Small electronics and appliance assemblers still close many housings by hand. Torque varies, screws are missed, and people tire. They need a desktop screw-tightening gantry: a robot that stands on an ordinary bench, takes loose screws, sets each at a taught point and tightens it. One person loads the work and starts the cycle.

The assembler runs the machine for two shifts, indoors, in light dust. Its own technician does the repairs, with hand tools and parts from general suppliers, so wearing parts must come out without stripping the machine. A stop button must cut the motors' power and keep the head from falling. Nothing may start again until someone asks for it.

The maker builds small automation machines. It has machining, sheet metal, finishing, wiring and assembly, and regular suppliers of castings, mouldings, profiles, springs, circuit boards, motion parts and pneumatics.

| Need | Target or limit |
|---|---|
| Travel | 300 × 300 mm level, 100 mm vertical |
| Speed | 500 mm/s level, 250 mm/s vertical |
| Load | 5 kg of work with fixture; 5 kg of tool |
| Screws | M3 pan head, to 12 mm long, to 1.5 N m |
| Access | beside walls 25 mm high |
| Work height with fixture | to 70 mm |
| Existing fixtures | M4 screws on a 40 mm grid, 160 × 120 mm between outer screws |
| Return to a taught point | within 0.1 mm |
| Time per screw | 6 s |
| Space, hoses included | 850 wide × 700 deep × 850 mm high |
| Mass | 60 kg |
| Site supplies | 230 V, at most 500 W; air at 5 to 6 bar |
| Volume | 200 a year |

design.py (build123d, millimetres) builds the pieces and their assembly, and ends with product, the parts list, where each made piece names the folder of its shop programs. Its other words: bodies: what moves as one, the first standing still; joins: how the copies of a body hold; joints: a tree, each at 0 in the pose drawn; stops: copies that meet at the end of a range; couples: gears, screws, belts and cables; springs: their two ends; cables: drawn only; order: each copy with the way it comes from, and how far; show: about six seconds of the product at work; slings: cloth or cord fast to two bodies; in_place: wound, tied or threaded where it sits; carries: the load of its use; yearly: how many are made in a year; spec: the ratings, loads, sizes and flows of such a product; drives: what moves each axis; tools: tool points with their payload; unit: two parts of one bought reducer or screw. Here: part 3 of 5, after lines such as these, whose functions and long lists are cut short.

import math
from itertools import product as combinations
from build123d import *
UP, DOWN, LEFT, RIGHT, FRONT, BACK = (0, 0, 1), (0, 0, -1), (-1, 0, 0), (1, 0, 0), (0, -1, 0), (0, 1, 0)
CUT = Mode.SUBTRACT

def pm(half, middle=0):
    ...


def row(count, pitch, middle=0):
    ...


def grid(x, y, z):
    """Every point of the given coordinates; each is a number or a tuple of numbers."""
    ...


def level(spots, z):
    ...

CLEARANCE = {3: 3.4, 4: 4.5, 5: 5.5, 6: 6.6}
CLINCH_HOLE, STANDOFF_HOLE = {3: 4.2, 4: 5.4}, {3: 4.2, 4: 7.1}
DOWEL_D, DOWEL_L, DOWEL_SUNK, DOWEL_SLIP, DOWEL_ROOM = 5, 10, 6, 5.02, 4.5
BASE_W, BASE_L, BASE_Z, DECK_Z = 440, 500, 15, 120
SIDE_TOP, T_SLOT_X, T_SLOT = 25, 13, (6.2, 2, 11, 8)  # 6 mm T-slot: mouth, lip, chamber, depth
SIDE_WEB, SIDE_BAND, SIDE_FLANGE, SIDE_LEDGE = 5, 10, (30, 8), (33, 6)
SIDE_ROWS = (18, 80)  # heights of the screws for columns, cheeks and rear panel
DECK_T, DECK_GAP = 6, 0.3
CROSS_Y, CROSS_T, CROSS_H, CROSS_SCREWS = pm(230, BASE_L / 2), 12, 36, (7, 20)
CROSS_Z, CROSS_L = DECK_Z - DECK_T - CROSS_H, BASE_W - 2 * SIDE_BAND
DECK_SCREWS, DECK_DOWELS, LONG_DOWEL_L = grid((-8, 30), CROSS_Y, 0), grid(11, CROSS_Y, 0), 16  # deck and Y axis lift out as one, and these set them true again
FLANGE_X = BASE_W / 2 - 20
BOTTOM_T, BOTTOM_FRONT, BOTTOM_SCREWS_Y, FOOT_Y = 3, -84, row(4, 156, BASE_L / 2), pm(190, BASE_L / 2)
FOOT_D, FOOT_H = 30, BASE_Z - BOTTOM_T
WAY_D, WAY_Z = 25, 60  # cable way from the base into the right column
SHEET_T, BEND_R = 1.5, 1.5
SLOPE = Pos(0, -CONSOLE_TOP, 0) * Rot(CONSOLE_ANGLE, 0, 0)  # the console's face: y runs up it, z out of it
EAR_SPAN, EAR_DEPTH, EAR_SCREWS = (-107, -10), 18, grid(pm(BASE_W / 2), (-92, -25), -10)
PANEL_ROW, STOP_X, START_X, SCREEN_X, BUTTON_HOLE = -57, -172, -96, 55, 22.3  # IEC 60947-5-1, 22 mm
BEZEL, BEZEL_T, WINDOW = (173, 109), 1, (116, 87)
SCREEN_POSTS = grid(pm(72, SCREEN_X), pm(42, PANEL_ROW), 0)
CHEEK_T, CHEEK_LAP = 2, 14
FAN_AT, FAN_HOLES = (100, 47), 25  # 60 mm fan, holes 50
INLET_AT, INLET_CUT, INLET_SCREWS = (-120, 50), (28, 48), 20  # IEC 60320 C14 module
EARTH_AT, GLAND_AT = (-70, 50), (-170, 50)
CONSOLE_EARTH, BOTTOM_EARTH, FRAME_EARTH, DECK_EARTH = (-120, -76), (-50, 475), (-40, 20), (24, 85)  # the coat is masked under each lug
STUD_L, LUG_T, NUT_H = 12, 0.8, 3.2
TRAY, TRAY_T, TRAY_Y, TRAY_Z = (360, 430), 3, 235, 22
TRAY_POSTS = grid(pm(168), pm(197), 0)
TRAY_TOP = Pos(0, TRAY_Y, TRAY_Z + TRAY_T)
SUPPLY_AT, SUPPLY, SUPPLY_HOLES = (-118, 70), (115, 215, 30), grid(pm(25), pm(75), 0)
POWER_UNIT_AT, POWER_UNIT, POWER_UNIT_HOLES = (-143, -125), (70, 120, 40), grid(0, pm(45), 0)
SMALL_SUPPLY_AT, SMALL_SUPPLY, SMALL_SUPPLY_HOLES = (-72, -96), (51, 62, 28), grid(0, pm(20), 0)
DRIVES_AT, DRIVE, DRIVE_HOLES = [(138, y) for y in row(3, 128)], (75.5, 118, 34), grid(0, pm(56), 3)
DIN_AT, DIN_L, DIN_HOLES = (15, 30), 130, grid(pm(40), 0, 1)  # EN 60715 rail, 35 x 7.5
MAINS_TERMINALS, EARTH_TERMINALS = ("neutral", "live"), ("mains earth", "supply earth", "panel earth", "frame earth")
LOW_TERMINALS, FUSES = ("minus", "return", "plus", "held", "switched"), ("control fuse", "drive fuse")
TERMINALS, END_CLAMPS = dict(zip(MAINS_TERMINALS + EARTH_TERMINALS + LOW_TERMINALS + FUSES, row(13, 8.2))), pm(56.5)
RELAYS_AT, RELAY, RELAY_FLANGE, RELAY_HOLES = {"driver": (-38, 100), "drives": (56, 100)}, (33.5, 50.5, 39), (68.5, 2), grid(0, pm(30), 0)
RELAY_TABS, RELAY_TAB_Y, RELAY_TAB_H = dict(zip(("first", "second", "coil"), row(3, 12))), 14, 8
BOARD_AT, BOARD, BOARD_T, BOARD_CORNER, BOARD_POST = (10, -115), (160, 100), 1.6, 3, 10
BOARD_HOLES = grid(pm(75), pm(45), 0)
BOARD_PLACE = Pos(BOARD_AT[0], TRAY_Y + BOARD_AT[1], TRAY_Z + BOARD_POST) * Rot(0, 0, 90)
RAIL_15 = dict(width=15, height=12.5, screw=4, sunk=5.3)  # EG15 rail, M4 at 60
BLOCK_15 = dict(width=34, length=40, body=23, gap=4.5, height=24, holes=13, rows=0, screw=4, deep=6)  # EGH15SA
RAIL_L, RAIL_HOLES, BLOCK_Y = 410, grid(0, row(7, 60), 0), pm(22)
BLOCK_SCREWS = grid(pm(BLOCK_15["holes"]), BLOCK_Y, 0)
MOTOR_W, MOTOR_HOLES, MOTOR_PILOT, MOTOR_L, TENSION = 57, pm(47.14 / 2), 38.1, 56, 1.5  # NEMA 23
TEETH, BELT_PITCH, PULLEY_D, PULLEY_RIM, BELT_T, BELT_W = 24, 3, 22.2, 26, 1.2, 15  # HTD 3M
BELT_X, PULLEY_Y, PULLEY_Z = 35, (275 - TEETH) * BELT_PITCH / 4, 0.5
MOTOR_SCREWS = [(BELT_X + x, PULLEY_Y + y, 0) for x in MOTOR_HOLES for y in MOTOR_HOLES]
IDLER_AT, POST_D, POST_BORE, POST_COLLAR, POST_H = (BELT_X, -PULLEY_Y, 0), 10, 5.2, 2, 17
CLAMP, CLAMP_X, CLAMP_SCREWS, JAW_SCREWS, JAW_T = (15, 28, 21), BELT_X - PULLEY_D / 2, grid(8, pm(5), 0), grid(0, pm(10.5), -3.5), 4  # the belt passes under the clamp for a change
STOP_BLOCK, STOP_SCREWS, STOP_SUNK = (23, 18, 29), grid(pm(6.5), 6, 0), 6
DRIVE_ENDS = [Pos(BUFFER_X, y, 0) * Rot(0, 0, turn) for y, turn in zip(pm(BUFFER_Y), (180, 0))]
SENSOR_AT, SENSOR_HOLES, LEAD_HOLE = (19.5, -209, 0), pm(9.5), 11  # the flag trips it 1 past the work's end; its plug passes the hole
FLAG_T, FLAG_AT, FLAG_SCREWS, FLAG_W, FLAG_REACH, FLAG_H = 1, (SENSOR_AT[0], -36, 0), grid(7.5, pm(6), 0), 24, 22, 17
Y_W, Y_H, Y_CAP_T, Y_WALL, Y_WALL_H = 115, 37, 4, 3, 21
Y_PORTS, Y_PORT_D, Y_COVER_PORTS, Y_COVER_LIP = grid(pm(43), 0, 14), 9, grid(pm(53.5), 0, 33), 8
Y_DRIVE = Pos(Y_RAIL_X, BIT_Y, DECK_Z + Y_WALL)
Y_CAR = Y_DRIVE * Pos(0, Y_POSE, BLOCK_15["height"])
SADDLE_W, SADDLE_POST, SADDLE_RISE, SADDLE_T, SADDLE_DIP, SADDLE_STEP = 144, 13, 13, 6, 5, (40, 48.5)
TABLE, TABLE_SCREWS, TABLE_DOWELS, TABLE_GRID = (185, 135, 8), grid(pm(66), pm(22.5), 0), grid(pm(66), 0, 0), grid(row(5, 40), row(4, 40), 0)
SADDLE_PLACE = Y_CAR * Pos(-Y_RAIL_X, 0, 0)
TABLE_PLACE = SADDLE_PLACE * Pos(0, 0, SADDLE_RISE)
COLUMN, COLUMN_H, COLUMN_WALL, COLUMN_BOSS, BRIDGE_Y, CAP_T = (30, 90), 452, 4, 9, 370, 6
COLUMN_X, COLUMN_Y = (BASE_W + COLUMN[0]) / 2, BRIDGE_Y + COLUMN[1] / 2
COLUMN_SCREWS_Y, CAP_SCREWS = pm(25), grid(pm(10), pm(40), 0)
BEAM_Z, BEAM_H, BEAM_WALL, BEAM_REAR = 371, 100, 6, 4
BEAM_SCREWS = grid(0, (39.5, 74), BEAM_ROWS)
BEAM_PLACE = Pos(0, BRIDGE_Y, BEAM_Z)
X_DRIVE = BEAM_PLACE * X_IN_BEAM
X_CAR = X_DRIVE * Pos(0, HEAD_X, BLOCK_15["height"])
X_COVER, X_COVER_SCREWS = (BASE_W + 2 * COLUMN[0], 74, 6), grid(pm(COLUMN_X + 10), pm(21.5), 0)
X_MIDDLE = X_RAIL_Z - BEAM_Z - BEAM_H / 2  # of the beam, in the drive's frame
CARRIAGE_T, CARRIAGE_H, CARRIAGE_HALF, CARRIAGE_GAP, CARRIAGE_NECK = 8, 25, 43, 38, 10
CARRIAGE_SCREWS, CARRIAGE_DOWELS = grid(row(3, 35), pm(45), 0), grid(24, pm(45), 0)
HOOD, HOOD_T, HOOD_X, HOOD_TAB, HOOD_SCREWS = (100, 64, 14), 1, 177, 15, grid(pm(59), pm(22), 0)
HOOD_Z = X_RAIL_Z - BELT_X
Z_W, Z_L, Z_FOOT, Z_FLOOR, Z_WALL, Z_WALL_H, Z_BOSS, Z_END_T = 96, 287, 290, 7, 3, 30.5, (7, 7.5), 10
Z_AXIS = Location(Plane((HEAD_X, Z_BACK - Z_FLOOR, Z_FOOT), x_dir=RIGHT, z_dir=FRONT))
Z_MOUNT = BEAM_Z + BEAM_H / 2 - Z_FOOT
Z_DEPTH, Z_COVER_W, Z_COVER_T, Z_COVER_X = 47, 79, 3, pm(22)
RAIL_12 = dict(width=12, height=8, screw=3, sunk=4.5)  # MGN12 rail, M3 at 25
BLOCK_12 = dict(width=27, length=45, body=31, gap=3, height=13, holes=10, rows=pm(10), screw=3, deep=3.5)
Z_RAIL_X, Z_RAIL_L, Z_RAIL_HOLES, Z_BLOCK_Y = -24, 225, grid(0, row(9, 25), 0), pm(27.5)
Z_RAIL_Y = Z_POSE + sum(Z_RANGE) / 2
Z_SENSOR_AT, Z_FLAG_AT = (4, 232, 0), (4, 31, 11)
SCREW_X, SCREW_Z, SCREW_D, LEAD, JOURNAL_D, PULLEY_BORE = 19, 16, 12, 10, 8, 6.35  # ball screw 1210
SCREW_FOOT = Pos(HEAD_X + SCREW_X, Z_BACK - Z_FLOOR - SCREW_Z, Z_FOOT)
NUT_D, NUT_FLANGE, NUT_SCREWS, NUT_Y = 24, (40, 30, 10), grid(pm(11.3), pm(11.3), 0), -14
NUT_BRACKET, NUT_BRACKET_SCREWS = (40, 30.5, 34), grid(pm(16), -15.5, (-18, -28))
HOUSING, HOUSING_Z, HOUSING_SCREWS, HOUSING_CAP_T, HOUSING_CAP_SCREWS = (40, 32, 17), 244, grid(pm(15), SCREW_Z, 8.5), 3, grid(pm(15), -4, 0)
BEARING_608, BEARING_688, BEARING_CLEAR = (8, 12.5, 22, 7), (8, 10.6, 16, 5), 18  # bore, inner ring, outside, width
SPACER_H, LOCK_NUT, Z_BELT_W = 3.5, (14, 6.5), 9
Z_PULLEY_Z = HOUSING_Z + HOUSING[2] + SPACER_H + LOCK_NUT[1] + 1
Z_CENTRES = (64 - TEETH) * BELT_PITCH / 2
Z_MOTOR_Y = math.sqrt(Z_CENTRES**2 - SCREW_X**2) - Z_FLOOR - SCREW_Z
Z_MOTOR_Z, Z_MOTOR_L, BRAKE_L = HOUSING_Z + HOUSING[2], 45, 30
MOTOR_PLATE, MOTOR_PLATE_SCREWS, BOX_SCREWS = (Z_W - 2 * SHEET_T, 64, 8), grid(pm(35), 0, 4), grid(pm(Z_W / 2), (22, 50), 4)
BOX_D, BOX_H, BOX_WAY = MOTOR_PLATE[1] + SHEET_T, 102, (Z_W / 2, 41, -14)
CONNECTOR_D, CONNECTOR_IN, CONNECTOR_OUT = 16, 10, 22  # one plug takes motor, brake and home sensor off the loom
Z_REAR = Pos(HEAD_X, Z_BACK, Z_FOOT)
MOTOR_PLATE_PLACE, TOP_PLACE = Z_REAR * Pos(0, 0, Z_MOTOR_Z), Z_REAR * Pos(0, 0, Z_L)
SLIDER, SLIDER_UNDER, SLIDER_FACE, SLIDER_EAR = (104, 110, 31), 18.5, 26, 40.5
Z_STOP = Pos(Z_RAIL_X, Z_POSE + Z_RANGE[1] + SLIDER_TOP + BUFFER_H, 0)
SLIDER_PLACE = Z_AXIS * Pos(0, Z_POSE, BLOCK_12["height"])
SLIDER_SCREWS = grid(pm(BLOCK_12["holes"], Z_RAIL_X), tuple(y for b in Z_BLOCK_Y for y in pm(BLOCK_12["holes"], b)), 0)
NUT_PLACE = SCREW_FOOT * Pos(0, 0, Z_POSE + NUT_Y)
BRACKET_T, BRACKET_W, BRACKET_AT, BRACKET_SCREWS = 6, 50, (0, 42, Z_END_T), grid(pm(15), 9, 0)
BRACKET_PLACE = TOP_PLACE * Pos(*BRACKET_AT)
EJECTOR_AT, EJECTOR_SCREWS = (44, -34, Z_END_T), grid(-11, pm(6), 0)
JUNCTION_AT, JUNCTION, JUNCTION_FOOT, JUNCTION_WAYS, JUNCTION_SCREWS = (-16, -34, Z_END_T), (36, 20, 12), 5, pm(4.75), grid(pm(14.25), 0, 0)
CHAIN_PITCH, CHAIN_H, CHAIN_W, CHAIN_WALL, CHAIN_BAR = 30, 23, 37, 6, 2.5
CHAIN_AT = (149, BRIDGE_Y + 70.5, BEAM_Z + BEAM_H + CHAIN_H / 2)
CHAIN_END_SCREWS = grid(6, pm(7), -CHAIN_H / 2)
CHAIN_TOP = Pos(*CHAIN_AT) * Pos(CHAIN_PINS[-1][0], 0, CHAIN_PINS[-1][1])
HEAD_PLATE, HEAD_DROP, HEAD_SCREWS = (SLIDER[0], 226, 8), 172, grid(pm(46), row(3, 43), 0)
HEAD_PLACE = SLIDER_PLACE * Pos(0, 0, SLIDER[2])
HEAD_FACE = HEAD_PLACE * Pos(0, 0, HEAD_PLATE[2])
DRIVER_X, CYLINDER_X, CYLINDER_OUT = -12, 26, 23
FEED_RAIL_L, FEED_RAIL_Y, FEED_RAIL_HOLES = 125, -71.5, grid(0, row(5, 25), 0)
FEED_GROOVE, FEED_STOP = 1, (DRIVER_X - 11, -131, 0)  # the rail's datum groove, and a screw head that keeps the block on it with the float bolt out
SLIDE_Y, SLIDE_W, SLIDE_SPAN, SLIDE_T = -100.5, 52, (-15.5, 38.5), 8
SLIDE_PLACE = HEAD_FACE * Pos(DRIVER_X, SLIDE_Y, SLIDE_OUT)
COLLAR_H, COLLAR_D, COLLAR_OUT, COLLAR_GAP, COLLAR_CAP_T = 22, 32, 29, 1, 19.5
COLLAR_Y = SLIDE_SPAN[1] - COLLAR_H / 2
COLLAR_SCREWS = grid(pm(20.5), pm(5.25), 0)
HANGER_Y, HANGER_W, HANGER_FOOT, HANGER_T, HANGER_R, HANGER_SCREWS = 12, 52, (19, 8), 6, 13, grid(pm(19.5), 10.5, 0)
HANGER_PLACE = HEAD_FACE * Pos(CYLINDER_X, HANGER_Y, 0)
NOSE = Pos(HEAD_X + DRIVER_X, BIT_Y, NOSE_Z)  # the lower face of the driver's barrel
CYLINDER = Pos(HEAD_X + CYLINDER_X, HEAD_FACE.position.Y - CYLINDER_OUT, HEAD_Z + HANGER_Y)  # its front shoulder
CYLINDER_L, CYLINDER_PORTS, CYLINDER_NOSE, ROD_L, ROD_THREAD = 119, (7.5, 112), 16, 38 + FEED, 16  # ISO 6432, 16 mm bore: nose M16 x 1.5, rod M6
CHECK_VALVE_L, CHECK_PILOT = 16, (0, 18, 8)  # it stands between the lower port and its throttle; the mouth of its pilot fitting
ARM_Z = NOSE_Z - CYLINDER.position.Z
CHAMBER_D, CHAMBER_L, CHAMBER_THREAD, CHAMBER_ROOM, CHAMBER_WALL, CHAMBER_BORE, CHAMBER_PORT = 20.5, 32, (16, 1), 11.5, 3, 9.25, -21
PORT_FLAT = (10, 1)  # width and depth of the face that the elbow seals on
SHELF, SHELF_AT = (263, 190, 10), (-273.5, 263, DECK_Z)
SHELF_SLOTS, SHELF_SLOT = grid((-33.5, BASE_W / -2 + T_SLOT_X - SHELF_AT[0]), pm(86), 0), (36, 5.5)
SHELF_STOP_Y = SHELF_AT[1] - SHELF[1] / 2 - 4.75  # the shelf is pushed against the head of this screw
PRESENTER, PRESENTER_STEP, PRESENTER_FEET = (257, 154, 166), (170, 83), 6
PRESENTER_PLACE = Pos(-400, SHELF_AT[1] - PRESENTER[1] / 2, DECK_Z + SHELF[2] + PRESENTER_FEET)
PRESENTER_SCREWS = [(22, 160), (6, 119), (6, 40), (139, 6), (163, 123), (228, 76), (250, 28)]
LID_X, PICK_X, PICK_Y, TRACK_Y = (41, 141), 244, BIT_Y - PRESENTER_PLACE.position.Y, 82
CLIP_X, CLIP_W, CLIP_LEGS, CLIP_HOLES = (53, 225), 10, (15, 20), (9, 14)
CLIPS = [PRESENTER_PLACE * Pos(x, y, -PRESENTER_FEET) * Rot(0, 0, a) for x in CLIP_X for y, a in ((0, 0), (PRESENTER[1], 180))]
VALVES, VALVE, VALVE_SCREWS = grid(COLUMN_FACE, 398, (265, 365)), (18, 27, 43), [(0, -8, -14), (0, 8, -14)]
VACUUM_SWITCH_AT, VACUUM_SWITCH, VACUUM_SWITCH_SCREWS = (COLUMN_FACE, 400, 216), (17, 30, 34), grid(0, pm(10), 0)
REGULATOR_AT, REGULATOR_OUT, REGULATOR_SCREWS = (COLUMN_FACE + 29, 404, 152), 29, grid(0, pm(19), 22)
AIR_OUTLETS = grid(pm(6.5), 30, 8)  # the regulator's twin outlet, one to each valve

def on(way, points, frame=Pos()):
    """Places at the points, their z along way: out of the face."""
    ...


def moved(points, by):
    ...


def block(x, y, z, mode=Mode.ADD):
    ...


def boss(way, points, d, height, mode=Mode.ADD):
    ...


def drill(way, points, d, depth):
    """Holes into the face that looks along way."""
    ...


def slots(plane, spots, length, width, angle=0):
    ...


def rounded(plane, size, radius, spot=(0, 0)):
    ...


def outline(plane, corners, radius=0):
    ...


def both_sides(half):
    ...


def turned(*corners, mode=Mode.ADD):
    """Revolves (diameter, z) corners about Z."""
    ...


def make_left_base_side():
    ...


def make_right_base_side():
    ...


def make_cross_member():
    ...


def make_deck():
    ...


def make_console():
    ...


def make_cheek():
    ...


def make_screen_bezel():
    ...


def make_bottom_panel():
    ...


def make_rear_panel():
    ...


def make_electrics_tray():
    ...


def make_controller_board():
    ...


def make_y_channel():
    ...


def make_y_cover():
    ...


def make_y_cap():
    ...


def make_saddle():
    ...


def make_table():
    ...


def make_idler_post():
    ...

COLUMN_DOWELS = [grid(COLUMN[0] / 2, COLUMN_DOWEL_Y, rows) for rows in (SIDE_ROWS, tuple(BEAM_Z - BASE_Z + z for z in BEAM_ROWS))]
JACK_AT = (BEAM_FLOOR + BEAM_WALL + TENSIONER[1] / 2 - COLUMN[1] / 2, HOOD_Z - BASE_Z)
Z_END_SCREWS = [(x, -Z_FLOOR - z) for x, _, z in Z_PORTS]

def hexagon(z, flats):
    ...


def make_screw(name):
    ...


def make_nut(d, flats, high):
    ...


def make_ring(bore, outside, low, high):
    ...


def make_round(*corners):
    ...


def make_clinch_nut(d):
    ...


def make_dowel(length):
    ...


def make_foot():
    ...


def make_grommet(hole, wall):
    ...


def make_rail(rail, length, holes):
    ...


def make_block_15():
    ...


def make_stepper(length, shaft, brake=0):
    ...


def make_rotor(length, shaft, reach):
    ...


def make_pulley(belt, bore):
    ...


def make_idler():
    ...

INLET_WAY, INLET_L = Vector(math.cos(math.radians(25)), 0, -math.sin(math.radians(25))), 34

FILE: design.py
def make_regulator():
    with BuildPart() as regulator:
        extrude(rounded(Plane.XY.offset(-2), (41, 41), 9), -36)
        turned((0, -45), (32, -45), (38, -38), (30, -38), (30, 12), (0, 12))
        with BuildSketch(Plane.XY.offset(12)):
            Circle(15)
            with PolarLocations(15.8, 12):
                Circle(1.6, mode=CUT)
        extrude(amount=27)
        block((-REGULATOR_OUT, 12), pm(24), (-2, 0))
        block((-REGULATOR_OUT, 2 - REGULATOR_OUT), pm(24), (0, 28))
        drill(LEFT, moved(REGULATOR_SCREWS, (-REGULATOR_OUT, 0, 0)), CLEARANCE[4], 2)
        boss(RIGHT, [(20, 0, -19)], 12, 12)
        for way in (FRONT, BACK):  # G1/4 ports with their elbows
            boss(way, [(0, 20 * way[1], -20)], 16, 18.5)
        boss(INLET_WAY, [(0, -30, -20)], 17, INLET_L)
        boss(DOWN, [(22, -30, -30)], 10, 13)  # the inlet's three-way cock, which vents the machine when it is shut, and its knob
        boss(DOWN, [(22, -30, -43)], 24, 6)
        boss(UP, [(0, 30, -20)], 14, 14)
        extrude(slots(Plane.XY.offset(AIR_OUTLETS[0][2]), [(0, 30)], 24, 11), -14)
    return regulator.part


def make_inlet_bolt():
    with BuildPart() as bolt:
        extrude(hexagon(0, 13), 4)
        drill(UP, [(0, 0, 4)], 9, 2)
    return bolt.part


def make_regulator_ring():
    return make_round((30, 0), (39, 0), (39, 4), (35, 10), (30, 10))


def make_filter_bowl():
    return make_round((28, 0), (28, -36), (22, -44), (8, -46), (8, -50), (0, -50), (0, -43), (20, -41), (24, -35), (24, 0))


def make_gauge():
    return make_round((0, 0), (30, 0), (41, 5), (41, 24), (37, 24), (37, 22), (0, 22))


# ---------------------------------------------------------------- bought: screw presenter
CASE_T, LID_DROP, BRUSH_Z, DISC_AT, WELL, PICK_SENSORS = 4, 4, 119, (235, TRACK_Y), ((215, 253), (42, 116)), (48, 110)


def presenter_outline(plane, inset):
    (long, _, high), (step_x, step_z) = PRESENTER, PRESENTER_STEP
    return outline(plane, [(inset, inset), (long - inset, inset), (long - inset, step_z - inset), (step_x - inset, step_z - inset), (step_x - inset, high - inset), (inset, high - inset)])


def presenter_screws(y):
    return [(x, y, z) for x, z in PRESENTER_SCREWS]


def presenter_clip_screws(y):
    return grid(CLIP_X, y, CLIP_HOLES[1] - PRESENTER_FEET)


def make_presenter_case():
    (long, deep, high), (step_x, step_z) = PRESENTER, PRESENTER_STEP
    with BuildPart() as case:
        extrude(presenter_outline(Plane.XZ, 0), deep, dir=BACK)
        fillet([e for e in case.edges().filter_by(Axis.Y) if e.center().Z > step_z + 1 or e.center().Z > 1 and e.center().X > step_x + 1], 4)
        extrude(presenter_outline(Plane.XZ.offset(-CASE_T), 2), deep - 2 * CASE_T, dir=BACK, mode=CUT)
        block(LID_X, (0, deep), (high - LID_DROP, high), CUT)
        block((step_x - 2, WELL[0][0]), pm(15, TRACK_Y), (step_z - 2, step_z + 28), CUT)
        block(*WELL, (step_z - 2, step_z), CUT)
        block((WELL[0][1], long), pm(6, TRACK_Y), (48, step_z), CUT)
        drill(RIGHT, [(step_x, TRACK_Y, BRUSH_Z)], 6, 2)
        extrude(slots(Plane.XZ, [(248.5, 72)], 12, 6, 90), CASE_T, dir=BACK, mode=CUT)
        for way, y in ((FRONT, 0), (BACK, deep)):
            drill(way, presenter_screws(y) + presenter_clip_screws(y), 3, CASE_T)
        boss(DOWN, grid((25, long - 25), (22, deep - 22), 0), 18, PRESENTER_FEET)
        boss(BACK, [(120, deep, 30)], 10, 3)  # supply and signal socket
    return case.part


def make_presenter_lid():
    with BuildPart() as lid:
        block((0, LID_X[1] - LID_X[0]), (0, PRESENTER[1]), (0, 3))
        drill(DOWN, [(48, 114, 0)], 24, 3)
    return lid.part


def make_presenter_hopper():
    deep, top = PRESENTER[1], PRESENTER[2] - 8
    with BuildPart() as hopper:  # with the lift that raises the screws
        for wall, edge in ((CASE_T, TRACK_Y - 4), (deep - CASE_T, TRACK_Y + 16)):
            extrude(outline(Plane.YZ.offset(10), [(wall, top), (wall, 100), (edge, 60), (edge, 62), (wall + math.copysign(1.5, edge - wall), 101), (wall + math.copysign(1.5, edge - wall), top)]), 150)
        for x in (10, 158.5):
            block((x, x + 1.5), (CASE_T, deep - CASE_T), (40, 61))
        block((10, 11.5), (CASE_T, deep - CASE_T), (61, top))
        block((40, 130), (TRACK_Y + 5, TRACK_Y + 16), (2, 78))
    return hopper.part


def make_presenter_rail():
    step_x, step_z = PRESENTER_STEP
    with BuildPart() as rail:
        block((20, WELL[0][0]), pm(3.6, TRACK_Y), (64, step_z + 3))
        block((20, WELL[0][0]), pm(1.6, TRACK_Y), (68, step_z + 3), CUT)
        for x in (30, 190):
            block((x, x + 1), pm(3.6, TRACK_Y), (2, 64))
        block(*WELL, (step_z - 3, step_z))
        block((step_x + 3, 206), (TRACK_Y + 3.6, TRACK_Y + 5), (step_z - 5, step_z + 24))
        block((step_x + 3, 206), (TRACK_Y - 8, TRACK_Y + 5), (step_z + 6, step_z + 8))
        block((step_x + 8, 198), (TRACK_Y - 8, TRACK_Y + 5), (step_z + 16, step_z + 22))
        boss(UP, grid((step_x + 12, 194), TRACK_Y - 2, step_z + 8), 5, 18)
        boss(UP, grid(220, PICK_SENSORS, step_z), 5, 2.5)
        extrude(rounded(Plane.XY.offset(step_z - 3), (35, 35), 4, DISC_AT), -30)  # the escapement's motor
        boss(UP, [(*DISC_AT, step_z)], 5, 3)
    return rail.part


def make_presenter_disc():
    angle = math.degrees(math.atan2(PICK_Y - DISC_AT[1], PICK_X - DISC_AT[0]))
    with BuildPart() as disc:
        turned((5, 0), (38, 0), (38, 3), (5, 3))
        with PolarLocations(math.dist(DISC_AT, (PICK_X, PICK_Y)) + 2, 4, angle):
            Box(7.2, 3.2, 6, mode=CUT)
    return disc.part


def make_presenter_brush():
    with BuildPart() as brush:
        boss(LEFT, [(2, 0, 0)], 6, 52)
        block((-50, -20), pm(2), (-28, 0))
    return brush.part


def make_block(x, y, z, radius=1):
    with BuildPart() as piece:
        extrude(rounded(Plane.XY, (x, y), radius), z)
    return piece.part


# ---------------------------------------------------------------- bought: electrics
def make_supply(size, holes, thread):
    wide, long, high = size
    with BuildPart() as supply:
        block(pm(wide / 2), pm(long / 2), (0, high))
        block(pm(wide / 2 - 1), (long / 2 - 14, long / 2), (high - 20, high), CUT)
        extrude(slots(Plane.XY.offset(high), grid(row(int(wide / 10) - 1, 8), -long / 10, 0), long / 2, 3, 90), -1, mode=CUT)
        drill(DOWN, holes, thread, 6)
    return supply.part


def make_terminal_strip(size):
    wide, long, high = size
    with BuildPart() as strip:
        block(pm(wide / 2 - 1), (long / 2 - 14, long / 2), (high - 20, high - 4))
        for x in row(int(wide / 10), 9.5):
            block(pm(4, x), (long / 2 - 12, long / 2), (high - 10, high), CUT)
    return strip.part


def make_stepper_drive():
    wide, long, high = DRIVE
    with BuildPart() as drive:
        block(pm(wide / 2), pm(long / 2), (0, 3))
        block(pm(wide / 2), pm(long / 2 - 9), (3, high))
        for x in row(6, 6, 16):
            block(pm(1.5, x), pm(long / 2), (high - 8, high), CUT)
        drill(UP, DRIVE_HOLES, 3.5, 3)
    return drive.part


def make_drive_plug():
    with BuildPart() as plug:
        block((-13, 0), pm(15.5), (0, 15))
        drill(UP, grid(-7, row(6, 5.08), 15), 3, 2)
    return plug.part


def make_din_rail():
    with BuildPart() as rail:
        extrude(outline(Plane.YZ, both_sides([(13.5, 0), (13.5, 6.5), (17.5, 6.5), (17.5, 7.5), (12.5, 7.5), (12.5, 1)])), DIN_L / 2, both=True)
        drill(UP, DIN_HOLES, CLEARANCE[3], 1)
    return rail.part


def make_relay():
    wide, long, high = RELAY
    with BuildPart() as relay:
        extrude(rounded(Plane.XY, (wide, RELAY_FLANGE[0]), 8), RELAY_FLANGE[1])
        extrude(rounded(Plane.XY, (wide, long), 1), high)
        for x, y, _ in grid(tuple(RELAY_TABS.values()), pm(RELAY_TAB_Y), 0):
            block(pm(0.4, x), pm(3.15, y), (high, high + RELAY_TAB_H))
        drill(DOWN, RELAY_HOLES, CLEARANCE[4], RELAY_FLANGE[1])
    return relay.part


def make_terminal(wide=8, lever=0):
    """With the two hooks that snap under the rail's lips; a fuse lies in a lever on top."""
    long, high = 56, 38
    with BuildPart() as unit:
        half = [(17.5, 7.5), (17.5, 18), (17.5, 6.5), (17, 6.5), (17, 6), (18, 4.5), (19, 4.5), (19, 18), (20.5, 18), (20.5, 7.5), (long / 2, 7.5), (long / 2, high - 6), (long / 2 - 3, high)]
        extrude(outline(Plane.YZ, both_sides(half[:1] + half[2:])), wide / 2, both=True)
        drill(UP, grid(0, pm(long / 2 - 8), high), 4, 2)
        if lever:
            block(pm(wide / 2), pm(14), (high, high + lever))
    return unit.part


def make_junction_block():
    wide, deep, high = JUNCTION
    with BuildPart() as junction:
        extrude(rounded(Plane.XY, JUNCTION, 1), JUNCTION_FOOT)
        for x in row(3, JUNCTION_WAYS[1] - JUNCTION_WAYS[0]):
            block(pm(0.75, x), pm(deep / 2), (JUNCTION_FOOT, high))
        drill(DOWN, JUNCTION_SCREWS, CLEARANCE[3], JUNCTION_FOOT)
    return junction.part


def make_junction_link():
    with BuildPart() as link:
        block(pm(3.8), pm(9), (0, 1))
        boss(UP, grid(0, pm(5), 1), 6.5, 4)
        block(pm(0.4), pm(9), (4, 5), CUT)
    return link.part


def make_head_socket():
    return make_round((0, -CONNECTOR_IN), (CONNECTOR_D, -CONNECTOR_IN), (CONNECTOR_D, 0), (19, 0), (19, 2), (0, 2))


def make_head_plug():
    return make_round((0, 2), (18, 2), (18, 9), (15, 9), (15, CONNECTOR_OUT - 4), (12, CONNECTOR_OUT), (0, CONNECTOR_OUT))


def make_mains_inlet():
    with BuildPart() as inlet:
        extrude(rounded(Plane.XY, (50, 54), 4), 2.5)
        extrude(rounded(Plane.XY, (INLET_CUT[0] - 0.4, INLET_CUT[1] - 0.4), 1), -48)
        extrude(outline(Plane.XY.offset(2.5), both_sides([(12, -22), (12, -10), (7, -5)])), -15, mode=CUT)
        for x, y in ((-7, -16), (0, -12), (7, -16)):
            block(pm(1, x), pm(2, y), (-12.5, 0))
        block(pm(10), (8, 21), (2.5, 5.5))
        block(pm(11), (-3, 5), (2.5, 3.5))
        drill(DOWN, grid(pm(INLET_SCREWS), 0, 0), CLEARANCE[3], 2.5)
    return inlet.part


def make_fan():
    with BuildPart() as fan:
        extrude(rounded(Plane.XY, (60, 60), 4), 15)
        turned((26, 0), (57, 0), (57, 15), (26, 15), mode=CUT)
        with Locations((0, 0, 1)):
            with PolarLocations(20.5, 4, 45):
                Box(18, 2.5, 2)
        with Locations((0, 0, 9)):
            with PolarLocations(19.5, 7):
                Box(15, 12, 1, rotation=(40, 0, 0))
        drill(DOWN, grid(pm(FAN_HOLES), pm(FAN_HOLES), 0), CLEARANCE[4], 15)
    return fan.part


def make_earth_lug():
    with BuildPart() as lug:
        turned((4.3, 0), (8, 0), (8, LUG_T), (4.3, LUG_T))
        block(pm(2), (3, 9), (0, LUG_T))
        block(pm(2), (9, 15), (0, 4))
    return lug.part


def make_cable_gland():
    with BuildPart() as gland:
        turned((0, -8), (12, -8), (12, 5.5), (16.7, 5.5), (16.7, 17), (12, 22), (0, 22))
        extrude(hexagon(0, 15), 3.5)
        drill(DOWN, [(0, 0, -8)], 6, 30)
    return gland.part


def make_button_body():
    return make_round((0, -38), (20, -38), (20, -16), (22, -16), (22, 0), (28, 0), (28, 9), (26, 10), (0, 10))


def make_stop_cap():
    return make_round((0, 10), (20, 10), (20, 17), (39, 18), (40, 19), (40, 24), (37, 26), (20, 27.5), (0, 28))


def make_start_cap():
    return make_round((0, 10), (25, 10), (25, 13.5), (23, 14.5), (0, 15))


def make_screen_glass():
    with BuildPart() as glass:
        block(pm(63), pm(50), (-8, -SHEET_T - 0.3))
        block(pm(WINDOW[0] / 2 + 0.5), pm(WINDOW[1] / 2 + 0.5), (-SHEET_T - 0.3, -0.1))
    return glass.part


def make_screen_board():
    with BuildPart() as board:
        extrude(rounded(Plane.XY.offset(-8), (156, 98), 3), -1.6)
        drill(UP, moved(SCREEN_POSTS, (-SCREEN_X, -PANEL_ROW, -8)), 3.2, 1.6)
        block(pm(8, -40), pm(3), (-16, -9.6))
    return board.part


# ---------------------------------------------------------------- places
BASE, DECK = Pos(0, 0, BASE_Z), Pos(0, 0, DECK_Z)
FACE = DECK * SLOPE
SCREEN = FACE * Pos(SCREEN_X, PANEL_ROW, 0)
STOP, START = FACE * Pos(STOP_X, PANEL_ROW, 0), FACE * Pos(START_X, PANEL_ROW, 0)
REAR_IN, REAR_OUT = BASE_L, BASE_L + SHEET_T
INLET = Location(Plane((INLET_AT[0], REAR_OUT, INLET_AT[1]), x_dir=LEFT, z_dir=BACK))
FAN = Location(Plane((FAN_AT[0], REAR_IN, FAN_AT[1]), x_dir=RIGHT, z_dir=FRONT))
EARTH = Location(Plane((EARTH_AT[0], REAR_IN, EARTH_AT[1]), x_dir=RIGHT, z_dir=FRONT))
EARTH_STUDS = [(EARTH, SHEET_T), (BASE * Pos(*CONSOLE_EARTH, SHEET_T), SHEET_T), (BASE * Pos(*BOTTOM_EARTH) * Rot(0, 0, -90), BOTTOM_T)]  # with the sheet under each
STUD_LUGS = [place for place, _ in EARTH_STUDS] + [EARTH * Pos(0, 0, LUG_T + NUT_H) * Rot(0, 0, -90)]  # the inlet's earth has a nut of its own
FRAME_LUG = Location(Plane((FRAME_EARTH[0], CROSS_Y[1] + CROSS_T / 2, CROSS_Z + FRAME_EARTH[1]), x_dir=RIGHT, z_dir=BACK))
DECK_LUG = Location(Plane((*DECK_EARTH, DECK_Z - DECK_T), x_dir=LEFT, z_dir=DOWN))
CABLE_GLAND = Location(Plane((GLAND_AT[0], REAR_OUT, GLAND_AT[1]), x_dir=LEFT, z_dir=BACK))
DRIVE_PLACES = [TRAY_TOP * Pos(*at) for at in DRIVES_AT]
DRIVE_PLUGS = [place * Pos(-DRIVE[0] / 2, y, 8) for place in DRIVE_PLACES for y in pm(22)]
DIN = TRAY_TOP * Pos(*DIN_AT)
RELAYS = {name: TRAY_TOP * Pos(*at) for name, at in RELAYS_AT.items()}
TERMINAL_PLACES = {name: DIN * Pos(x, 0, 0) for name, x in TERMINALS.items()}
STOP_BLOCKS = [Y_DRIVE * end for end in DRIVE_ENDS] + [Z_AXIS * Z_STOP]
BUFFER_SEATS = [drive * end for drive in (Y_DRIVE, X_DRIVE) for end in DRIVE_ENDS] + [Z_AXIS * Pos(Z_RAIL_X, 0, 0) * Rot(0, 0, 180), STOP_BLOCKS[2]]
BELT_DRIVES = ((Y_DRIVE, Y_WALL + DECK_T), (X_DRIVE, BEAM_WALL))  # with the wall between rail and motor
MOTORS = [drive * Pos(BELT_X, PULLEY_Y, -wall) for drive, wall in BELT_DRIVES]
PULLEYS = [drive * Pos(BELT_X, PULLEY_Y, PULLEY_Z) for drive, _ in BELT_DRIVES]
IDLERS = [drive * Pos(*IDLER_AT) for drive, _ in BELT_DRIVES]
IDLER_BEARINGS = [idler * Pos(0, 0, z) for idler in IDLERS for z in (POST_COLLAR, POST_H - BEARING_688[3])]
CLAMPS = [car * Pos(CLAMP_X, 0, 0) for car in (Y_CAR, X_CAR)]
FLAGS = [Y_CAR * Pos(*FLAG_AT), X_CAR * Pos(*FLAG_AT), SLIDER_PLACE * Pos(*Z_FLAG_AT) * Rot(0, 0, 180)]
SENSORS = [Y_DRIVE * Pos(*SENSOR_AT), X_DRIVE * Pos(*SENSOR_AT), Z_AXIS * Pos(*Z_SENSOR_AT)]
COLUMN_TOPS = [Pos(x, COLUMN_Y, BASE_Z + COLUMN_H) for x in pm(COLUMN_X)]
X_COVER_PLACE = Pos(0, BRIDGE_Y, BEAM_Z + BEAM_H / 2)
HOOD_PLACE = Pos(HOOD_X, BRIDGE_Y + COLUMN[1], HOOD_Z)
CARRIAGE = X_CAR * Pos(X_MIDDLE, 0, 0)
Z_RAIL = Z_AXIS * Pos(Z_RAIL_X, Z_RAIL_Y, 0)
HOUSING_PLACE = SCREW_FOOT * Pos(0, 0, HOUSING_Z)
Z_BEARINGS = [SCREW_FOOT * Pos(0, 0, z) for z in (Z_MOTOR_Z - 2 * BEARING_608[3], Z_MOTOR_Z - BEARING_608[3], -BEARING_608[3])]
Z_MOTOR = MOTOR_PLATE_PLACE * Pos(0, Z_MOTOR_Y, 0) * Rot(0, 0, 180)
Z_PULLEYS = [SCREW_FOOT * Pos(0, 0, Z_PULLEY_Z), Z_MOTOR * Pos(0, 0, Z_PULLEY_Z - Z_MOTOR_Z)]
Z_BELT = Pos((Z_PULLEYS[0].position + Z_PULLEYS[1].position) / 2) * Pos(0, 0, 1.5) * Rot(0, 0, math.degrees(math.asin(SCREW_X / Z_CENTRES)))
Z_COVER = Z_AXIS * Pos(0, Z_L / 2, Z_DEPTH - Z_FLOOR)
FEED_RAIL = HEAD_FACE * Pos(DRIVER_X, FEED_RAIL_Y, -FEED_GROOVE)
CLAMP_CAP = SLIDE_PLACE * Pos(0, COLLAR_Y, COLLAR_OUT + COLLAR_GAP / 2)
CHECK_VALVE, UPPER_PORT = [CYLINDER * Location(Plane((0, -10, z), x_dir=RIGHT, z_dir=FRONT)) for z in CYLINDER_PORTS]
THROTTLES = [CHECK_VALVE * Pos(0, 0, CHECK_VALVE_L), UPPER_PORT]
ELBOW = NOSE * Location(Plane((0, CHAMBER_D / 2 - PORT_FLAT[1], CHAMBER_PORT), x_dir=RIGHT, z_dir=BACK))
EJECTOR = TOP_PLACE * Pos(*EJECTOR_AT)
JUNCTION_PLACE = TOP_PLACE * Pos(*JUNCTION_AT)
CONNECTOR = on(RIGHT, [BOX_WAY], MOTOR_PLATE_PLACE)[0]
REGULATOR = Pos(*REGULATOR_AT)
STEP_TOP = PRESENTER_PLACE * Pos(0, 0, PRESENTER_STEP[1])
SLOT_NUTS = grid(T_SLOT_X - BASE_W / 2, (*[SHELF_AT[1] + y for _, y, _ in SHELF_SLOTS[:2]], SHELF_STOP_Y), DECK_Z - T_SLOT[1])
DOWELS = [  # two in each of saddle, X carriage, base sides and the beam's ends
    *on(UP, moved(TABLE_DOWELS, (0, 0, -DOWEL_SUNK)), TABLE_PLACE), *on(UP, moved(CARRIAGE_DOWELS, (0, Z_MOUNT, -Z_FLOOR - DOWEL_SUNK)), Z_AXIS),
    *[place for pair in COLUMN_DOWELS for way in (LEFT, RIGHT) for place in on(way, [(way[0] * (BASE_W / 2 - DOWEL_SUNK), COLUMN_Y + y, z) for _, y, z in pair], BASE)]]


def each(frames, way, points):
    return [place for frame in frames for place in on(way, points, frame)]

def belt_drive_screws(axis, k, body):
    drive, car, face = BELT_DRIVES[k][0], (Y_CAR, X_CAR)[k], (SADDLE_T, CARRIAGE_T - 4.5)[k]
    return {
        f"{axis} rail": ("Cap screw M4x16", "frame", on(UP, moved(RAIL_HOLES, (0, 0, RAIL_15["height"] - RAIL_15["sunk"])), drive)),
        f"{axis} motor": (("Button screw M4x16", "Button screw M4x12")[k], "frame", on(UP, MOTOR_SCREWS, drive)),
        f"{axis} pulley": ("Set screw M4x6", f"{axis} rotor", on(FRONT, [(0, -9.5, (BELT_W + 3) / 2)], PULLEYS[k])),
        f"{axis} idler": (("Button screw M5x25", "Button screw M5x30")[k], "frame", on(UP, [(0, 0, POST_H)], IDLERS[k])),
        f"{axis} sensor": (("Cap screw M3x12", "Cap screw M3x8")[k], "frame", on(UP, grid(SENSOR_HOLES, 0, 3), SENSORS[k])),
        f"{axis} blocks": (("Countersunk screw M4x10", "Cap screw M4x8")[k], body, on(UP, moved(BLOCK_SCREWS, (0, 0, face)), car)),
        f"{axis} clamp": (("Countersunk screw M4x12", "Cap screw M4x12")[k], body, on(UP, moved(CLAMP_SCREWS, (0, 0, face)), CLAMPS[k])),
        f"{axis} jaw": ("Cap screw M3x20", body, on(RIGHT, moved(JAW_SCREWS, (CLAMP[0], 0, 0)), CLAMPS[k])),
        f"{axis} flag": ("Button screw M3x6", body, on(DOWN, moved(FLAG_SCREWS, (0, 0, -FLAG_T)), FLAGS[k])),
    }


def side_screws(hand, way):
    x = way[0] * BASE_W / 2
    return {
        f"{hand} side": ("Cap screw M6x16", "frame", on(way, grid(x - 6 * way[0], CROSS_Y, tuple(CROSS_Z + z for z in CROSS_SCREWS)))),
        f"{hand} column": ("Cap screw M6x16", "frame", on(way, grid(x + COLUMN_WALL * way[0], tuple(COLUMN_Y + y for y in COLUMN_SCREWS_Y), SIDE_ROWS), BASE)),
        f"{hand} beam": ("Cap screw M5x12", "frame", on(way, moved(BEAM_SCREWS, (x + COLUMN_WALL * way[0], 0, 0)), BEAM_PLACE)),
        f"{hand} cheek": ("Button screw M4x12", "frame", on(way, grid(x + CHEEK_T * way[0], CHEEK_LAP / 2, SIDE_ROWS), BASE)),
        f"{hand} ear": ("Button screw M3x8", "frame", on(way, [(x + CHEEK_T * way[0], y, z) for a, y, z in EAR_SCREWS if a == x], FACE)),
        f"{hand} box": ("Button screw M3x8", "carriage", on(way, [p for p in BOX_SCREWS if p[0] * x > 0], MOTOR_PLATE_PLACE)),
    }


def end_screws(end, way, cap_y, case_y):
    return {
        f"{end} cap": ("Pan screw M4x12", "frame", on(way, moved(Y_PORTS, (0, cap_y, 0)), DECK)),
        f"{end} cover": ("Pan screw M3x10", "frame", on(way, moved(Y_COVER_PORTS, (0, cap_y, 0)), DECK)),
        f"{end} case": ("Pan screw M3x4", "frame", on(way, presenter_screws(case_y), PRESENTER_PLACE)),
        f"{end} clips": ("Pan screw M3x6", "frame", on(way, presenter_clip_screws(case_y + SHEET_T * way[1]), PRESENTER_PLACE)),
    }


# What each set of screws holds: (screw, body, places). Set screws, the fan's nuts and all screws of the axes and the head get medium thread locker
FIXINGS = {
    **side_screws("left", LEFT), **side_screws("right", RIGHT),
    **end_screws("front", FRONT, 0, 0), **end_screws("rear", BACK, BASE_L, PRESENTER[1]),
    **belt_drive_screws("y", 0, "table"), **belt_drive_screws("x", 1, "carriage"),
    "deck": ("Cap screw M4x20", "frame", on(UP, moved(DECK_SCREWS, (0, 0, Y_WALL)), DECK)),
    "table": ("Cap screw M5x12", "table", on(UP, moved(TABLE_SCREWS, (0, 0, TABLE[2] - 5.2)), TABLE_PLACE)),
    "bottom": ("Button screw M4x10", "frame", on(DOWN, grid(pm(FLANGE_X), BOTTOM_SCREWS_Y, -BOTTOM_T), BASE)),
    "y stops": ("Cap screw M4x30", "frame", each(STOP_BLOCKS[:2], UP, moved(STOP_SCREWS, (0, 0, STOP_BLOCK[2] - STOP_SUNK)))),
    "z stop": ("Cap screw M4x30", "carriage", each(STOP_BLOCKS[2:], UP, moved(STOP_SCREWS, (0, 0, STOP_BLOCK[2] - STOP_SUNK)))),
    "frame earth": ("Button screw M4x8", "frame", on(UP, [(0, 0, LUG_T)], FRAME_LUG)),
    "deck earth": ("Button screw M4x6", "frame", on(UP, [(0, 0, LUG_T)], DECK_LUG)),
    "jack": ("Cap screw M4x25", "frame", on(LEFT, [(-BASE_W / 2 - COLUMN_WALL, COLUMN_Y + JACK_AT[0], JACK_AT[1])], BASE)),
    "relays": ("Button screw M4x8", "frame", each(RELAYS.values(), UP, moved(RELAY_HOLES, (0, 0, RELAY_FLANGE[1])))),
    "rear panel": ("Button screw M4x10", "frame", on(BACK, grid(pm((BASE_W - SIDE_BAND) / 2), REAR_OUT, SIDE_ROWS), BASE)),
    "fan": ("Button screw M4x20", "frame", on(DOWN, grid(pm(FAN_HOLES), pm(FAN_HOLES), -SHEET_T), FAN)),
    "inlet": ("Pan screw M3x6", "frame", on(UP, grid(pm(INLET_SCREWS), 0, 2.5), INLET)),
    "screen": ("Pan screw M3x6", "frame", on(DOWN, moved(SCREEN_POSTS, (0, 0, -9.6)), FACE)),
    "tray": ("Button screw M4x10", "frame", on(UP, TRAY_POSTS, TRAY_TOP)),
    "supplies": ("Button screw M4x8", "frame", on(DOWN, moved(moved(SUPPLY_HOLES, SUPPLY_AT) + moved(POWER_UNIT_HOLES, POWER_UNIT_AT), (0, 0, -TRAY_T)), TRAY_TOP)),
    "small supply": ("Button screw M3x6", "frame", on(DOWN, moved(SMALL_SUPPLY_HOLES, (*SMALL_SUPPLY_AT, -TRAY_T)), TRAY_TOP)),
    "drives": ("Button screw M3x6", "frame", each(DRIVE_PLACES, UP, DRIVE_HOLES)),
    "din rail": ("Button screw M3x6", "frame", on(UP, DIN_HOLES, DIN)),
    "board": ("Pan screw M3x6", "frame", on(UP, moved(BOARD_HOLES, (0, 0, BOARD_T)), BOARD_PLACE)),
    "column caps": ("Cap screw M3x10", "frame", each(COLUMN_TOPS, UP, moved(CAP_SCREWS, (0, 0, CAP_T - 3)))),
    "x cover": ("Countersunk screw M3x10", "frame", on(FRONT, [(x, -X_COVER[2], z) for x, z, _ in X_COVER_SCREWS], X_COVER_PLACE)),
    "hood": ("Button screw M3x6", "frame", on(BACK, [(x, HOOD_T, z) for x, z, _ in HOOD_SCREWS], HOOD_PLACE)),
    "chain foot": ("Button screw M4x8", "frame", on(UP, moved(CHAIN_END_SCREWS, (0, 0, CHAIN_BAR)), Pos(*CHAIN_AT))),
    "chain head": ("Button screw M4x8", "carriage", on(UP, moved(CHAIN_END_SCREWS, (0, 0, CHAIN_BAR)), CHAIN_TOP)),
    "chain bracket": ("Cap screw M4x16", "carriage", on(UP, moved(BRACKET_SCREWS, (0, 0, BRACKET_T)), BRACKET_PLACE)),
    "z channel": ("Countersunk screw M4x16", "carriage", on(UP, moved(CARRIAGE_SCREWS, (0, Z_MOUNT, 0)), Z_AXIS)),
    "z motor plate": ("Countersunk screw M4x16", "carriage", on(UP, [(x, Z_MOTOR_Z + z, 0) for x, _, z in MOTOR_PLATE_SCREWS], Z_AXIS)),
    "z rail": ("Cap screw M3x10", "carriage", on(UP, moved(Z_RAIL_HOLES, (0, 0, RAIL_12["height"] - RAIL_12["sunk"])), Z_RAIL)),
    "z sensor": ("Cap screw M3x10", "carriage", on(UP, grid(SENSOR_HOLES, 0, 3), SENSORS[2])),
    "housing": ("Countersunk screw M4x16", "carriage", on(BACK, moved(HOUSING_SCREWS, (0, Z_FLOOR, 0)), HOUSING_PLACE)),
    "bearing cap": ("Button screw M3x8", "carriage", on(UP, moved(HOUSING_CAP_SCREWS, (0, 0, HOUSING[2] + HOUSING_CAP_T)), HOUSING_PLACE)),
    "z motor": ("Button screw M4x16", "carriage", on(UP, grid(MOTOR_HOLES, MOTOR_HOLES, MOTOR_PLATE[2]), Z_MOTOR)),
    "screw pulley": ("Set screw M4x6", "z screw", on(FRONT, [(0, -5.5 - PULLEY_BORE / 2, (Z_BELT_W + 3) / 2)], Z_PULLEYS[0])),
    "z pulley": ("Set screw M4x6", "z rotor", on(FRONT, [(0, -5.5 - PULLEY_BORE / 2, (Z_BELT_W + 3) / 2)], Z_PULLEYS[1])),
    "top plate": ("Cap screw M3x12", "carriage", on(UP, level(Z_END_SCREWS, Z_END_T - 3.5), TOP_PLACE)),
    "foot plate": ("Cap screw M3x12", "carriage", on(DOWN, level(Z_END_SCREWS, 3.5 - Z_END_T), Z_REAR)),
    "z cover": ("Countersunk screw M3x8", "carriage", on(UP, grid(Z_COVER_X, pm((Z_L + Z_END_T) / 2), Z_COVER_T), Z_COVER)),
    "ejector": ("Cap screw M3x25", "carriage", on(UP, moved(EJECTOR_SCREWS, (0, 0, 19)), EJECTOR)),
    "junction": ("Pan screw M3x10", "carriage", on(UP, moved(JUNCTION_SCREWS, (0, 0, JUNCTION_FOOT)), JUNCTION_PLACE)),
    "z blocks": ("Cap screw M3x25", "head", on(UP, moved(SLIDER_SCREWS, (0, 0, SLIDER_FACE - 4)), SLIDER_PLACE)),
    "z flag": ("Button screw M3x6", "head", on(DOWN, moved(FLAG_SCREWS, (0, 0, -FLAG_T)), FLAGS[2])),
    "ball nut": ("Cap screw M4x20", "head", on(UP, moved(NUT_SCREWS, (0, 0, NUT_FLANGE[2])), NUT_PLACE)),
    "nut bracket": ("Cap screw M4x12", "head", on(FRONT, moved(NUT_BRACKET_SCREWS, (0, SLIDER_UNDER - SLIDER_FACE + 4, 0)), NUT_PLACE)),
    "head plate": ("Cap screw M5x12", "head", on(UP, [(x, y, HEAD_PLATE[2] - 5) for x, y, _ in HEAD_SCREWS if y >= 0], HEAD_PLACE)),
    "head plate foot": ("Stainless cap screw M5x12", "head", on(UP, [(x, y, HEAD_PLATE[2] - 5) for x, y, _ in HEAD_SCREWS if y < 0], HEAD_PLACE)),
    "feed rail": ("Cap screw M3x10", "head", on(UP, moved(FEED_RAIL_HOLES, (0, 0, RAIL_12["height"] - RAIL_12["sunk"])), FEED_RAIL)),
    "feed stop": ("Cap screw M4x8", "head", on(UP, [FEED_STOP], HEAD_FACE)),
    "cylinder bracket": ("Cap screw M5x12", "head", on(UP, moved(HANGER_SCREWS, (0, 0, HANGER_FOOT[1] - 3)), HANGER_PLACE)),
    "slide": ("Cap screw M3x8", "driver", on(UP, grid(pm(BLOCK_12["holes"]), pm(BLOCK_12["holes"]), SLIDE_T - 3), SLIDE_PLACE)),
    "clamp cap": ("Cap screw M5x25", "driver", on(UP, moved(COLLAR_SCREWS, (0, 0, COLLAR_CAP_T - 5.2)), CLAMP_CAP)),
    "float bolt": ("Cap screw M6x40", "rod", on(DOWN, [(0, 0, ARM_Z)], CYLINDER)),  # jams on the rod's end inside the sleeve, and leaves the arm free to float
    "shelf": ("Cap screw M5x16", "frame", on(UP, moved(SLOT_NUTS[:2], (0, 0, T_SLOT[1] + SHELF[2])))),
    "shelf stop": ("Button screw M5x6", "frame", on(UP, moved(SLOT_NUTS[2:], (0, 0, T_SLOT[1])))),
    "clip feet": ("Cap screw M4x10", "frame", each(CLIPS, UP, [(0, -CLIP_HOLES[0], SHEET_T)])),
    "valves": ("Cap screw M3x25", "frame", each([Pos(*at) for at in VALVES], RIGHT, moved(VALVE_SCREWS, (VALVE[0], 0, 0)))),
    "vacuum switch": ("Cap screw M3x20", "frame", on(RIGHT, moved(VACUUM_SWITCH_SCREWS, (VACUUM_SWITCH[0], 0, 0)), Pos(*VACUUM_SWITCH_AT))),
    "regulator": ("Button screw M4x6", "frame", on(RIGHT, moved(REGULATOR_SCREWS, (2 - REGULATOR_OUT, 0, 0)), REGULATOR)),
}


def screws(name):
    screw = make_screw(name)
    return [place * screw for kind, _, places in FIXINGS.values() if kind == name for place in places]


def at(places, piece):
    return [place * piece for place in places]


if __name__ == "__main__":
    assembly = Compound(children=[
        Pos(-BASE_W / 2, 0, BASE_Z) * make_left_base_side(),  # Left base side-1
        Pos(BASE_W / 2, 0, BASE_Z) * make_right_base_side(),  # Right base side-1
        *at([Pos(0, y, CROSS_Z) for y in CROSS_Y], make_cross_member()),  # Cross member
        DECK * make_deck(),  # Deck-1
        DECK * make_console(),  # Console-1
        *at([DECK * Pos(x, 0, 0) for x in pm((BASE_W + CHEEK_T) / 2)], make_cheek()),  # Cheek
        SCREEN * make_screen_bezel(),  # Screen bezel-1
        SCREEN * make_screen_glass(),  # Screen glass-1
        SCREEN * make_screen_board(),  # Screen board-1
        *at(on(DOWN, SCREEN_POSTS, FACE), make_ring(3, STANDOFF_HOLE[3], 0, 8)),  # Screen standoff
        STOP * make_button_body(),  # Stop button-1
        STOP * make_stop_cap(),  # Stop mushroom-1
        START * make_button_body(),  # Start button-1
        START * make_start_cap(),  # Start cap-1
        *at(each((STOP, START), DOWN, [(0, 0, -SHEET_T)]), make_nut(22, 26, 4)),  # Button nut
        *at([place for way in (LEFT, RIGHT) for place in on(way, [(x + SHEET_T * way[0], y, z) for x, y, z in EAR_SCREWS if x * way[0] < 0], FACE)] + on(DOWN, grid(pm(INLET_SCREWS), 0, -SHEET_T), INLET), make_clinch_nut(3)),  # Clinch nut M3
        *at(each(RELAYS.values(), DOWN, moved(RELAY_HOLES, (0, 0, -TRAY_T))), make_clinch_nut(4)),  # Clinch nut M4
        BASE * make_bottom_panel(),  # Bottom panel-1
        *at(on(UP, grid(pm(FLANGE_X), FOOT_Y, FOOT_H)), make_foot()),  # Foot
        Pos(0, REAR_IN, BASE_Z) * make_rear_panel(),  # Rear panel-1
        INLET * make_mains_inlet(),  # Mains inlet-1
        FAN * make_fan(),  # Fan-1
        *at([place * Pos(0, 0, -sheet) for place, sheet in EARTH_STUDS], make_round((0, 0), (4, 0), (4, STUD_L), (0, STUD_L))),  # Earth stud
        *at([*STUD_LUGS, FRAME_LUG, DECK_LUG], make_earth_lug()),  # Earth lug
        *at([lug * Pos(0, 0, LUG_T) for lug in STUD_LUGS] + on(UP, grid(pm(FAN_HOLES), pm(FAN_HOLES), 15), FAN), make_nut(4, 7, NUT_H)),  # Nut M4
        CABLE_GLAND * make_cable_gland(),  # Cable gland-1
        on(DOWN, [(0, 0, -SHEET_T)], CABLE_GLAND)[0] * make_nut(12, 18, 6),  # Gland nut-1
        *at(on(UP, moved(TRAY_POSTS, (0, TRAY_Y, FOOT_H))), make_ring(4, STANDOFF_HOLE[4], 0, TRAY_Z - FOOT_H)),  # Tray standoff
        TRAY_TOP * make_electrics_tray(),  # Electrics tray-1
        TRAY_TOP * Pos(*SUPPLY_AT) * make_supply(SUPPLY, SUPPLY_HOLES, 4),  # Main supply-1
        TRAY_TOP * Pos(*POWER_UNIT_AT) * make_supply(POWER_UNIT, POWER_UNIT_HOLES, 4),  # Driver power unit-1
        TRAY_TOP * Pos(*SMALL_SUPPLY_AT) * make_supply(SMALL_SUPPLY, SMALL_SUPPLY_HOLES, 3),  # Presenter supply-1
        TRAY_TOP * Pos(*SUPPLY_AT) * make_terminal_strip(SUPPLY),  # Main supply strip-1
        TRAY_TOP * Pos(*POWER_UNIT_AT) * make_terminal_strip(POWER_UNIT),  # Power unit strip-1
        TRAY_TOP * Pos(*SMALL_SUPPLY_AT) * make_terminal_strip(SMALL_SUPPLY),  # Presenter supply strip-1
        *at(DRIVE_PLACES, make_stepper_drive()),  # Stepper drive
        *at(DRIVE_PLUGS, make_drive_plug()),  # Drive plug
        DIN * make_din_rail(),  # DIN rail-1
        *at(RELAYS.values(), make_relay()),  # Stop relay
        *at([TERMINAL_PLACES[name] for name in EARTH_TERMINALS], make_terminal()),  # Earth terminal
        *at([TERMINAL_PLACES[name] for name in MAINS_TERMINALS + LOW_TERMINALS], make_terminal()),  # Terminal
        TERMINAL_PLACES["control fuse"] * make_terminal(lever=14),  # Control fuse-1
        TERMINAL_PLACES["drive fuse"] * make_terminal(lever=14),  # Drive fuse-1
        *at([DIN * Pos(x, 0, 0) for x in END_CLAMPS], make_terminal(6)),  # End clamp
        *at(on(UP, moved(BOARD_HOLES, (0, 0, -BOARD_POST)), BOARD_PLACE), make_ring(3, STANDOFF_HOLE[3], 0, BOARD_POST)),  # Board standoff
        BOARD_PLACE * make_controller_board(),  # Controller board-1
        on(LEFT, [(BASE_W / 2 - SIDE_WEB, COLUMN_Y, WAY_Z)])[0] * make_grommet(WAY_D, SIDE_WEB + COLUMN_WALL),  # Base grommet-1

        DECK * Pos(0, Y_CAP_T, 0) * make_y_channel(),  # Y channel-1
        DECK * Pos(0, Y_CAP_T, Y_H) * make_y_cover(),  # Y cover-1
        *at([DECK, DECK * Pos(0, BASE_L, 0) * Rot(0, 0, 180)], make_y_cap()),  # Y cap
        SADDLE_PLACE * make_saddle(),  # Saddle-1
        TABLE_PLACE * make_table(),  # Table-1
        *at(DOWELS, make_dowel(DOWEL_L)),  # Dowel
        *at(on(UP, moved(DECK_DOWELS, (0, 0, Y_WALL - LONG_DOWEL_L)), DECK), make_dowel(LONG_DOWEL_L)),  # Long dowel
        *at([Y_DRIVE, X_DRIVE], make_rail(RAIL_15, RAIL_L, RAIL_HOLES)),  # Rail 15
        *at([car * Pos(0, y, -BLOCK_15["height"]) * Rot(0, 0, turn) for car in (Y_CAR, X_CAR) for y, turn in zip(BLOCK_Y, (180, 0))], make_block_15()),  # Block 15
        *at(MOTORS, make_stepper(MOTOR_L, 8)),  # Stepper
        *at(MOTORS, make_rotor(MOTOR_L, 8, 24)),  # Stepper rotor
        *at(PULLEYS, make_pulley(BELT_W, 8)),  # Pulley
        *at(IDLERS, make_idler_post()),  # Idler post
        *at([idler * Pos(0, 0, PULLEY_Z) for idler in IDLERS], make_idler()),  # Idler
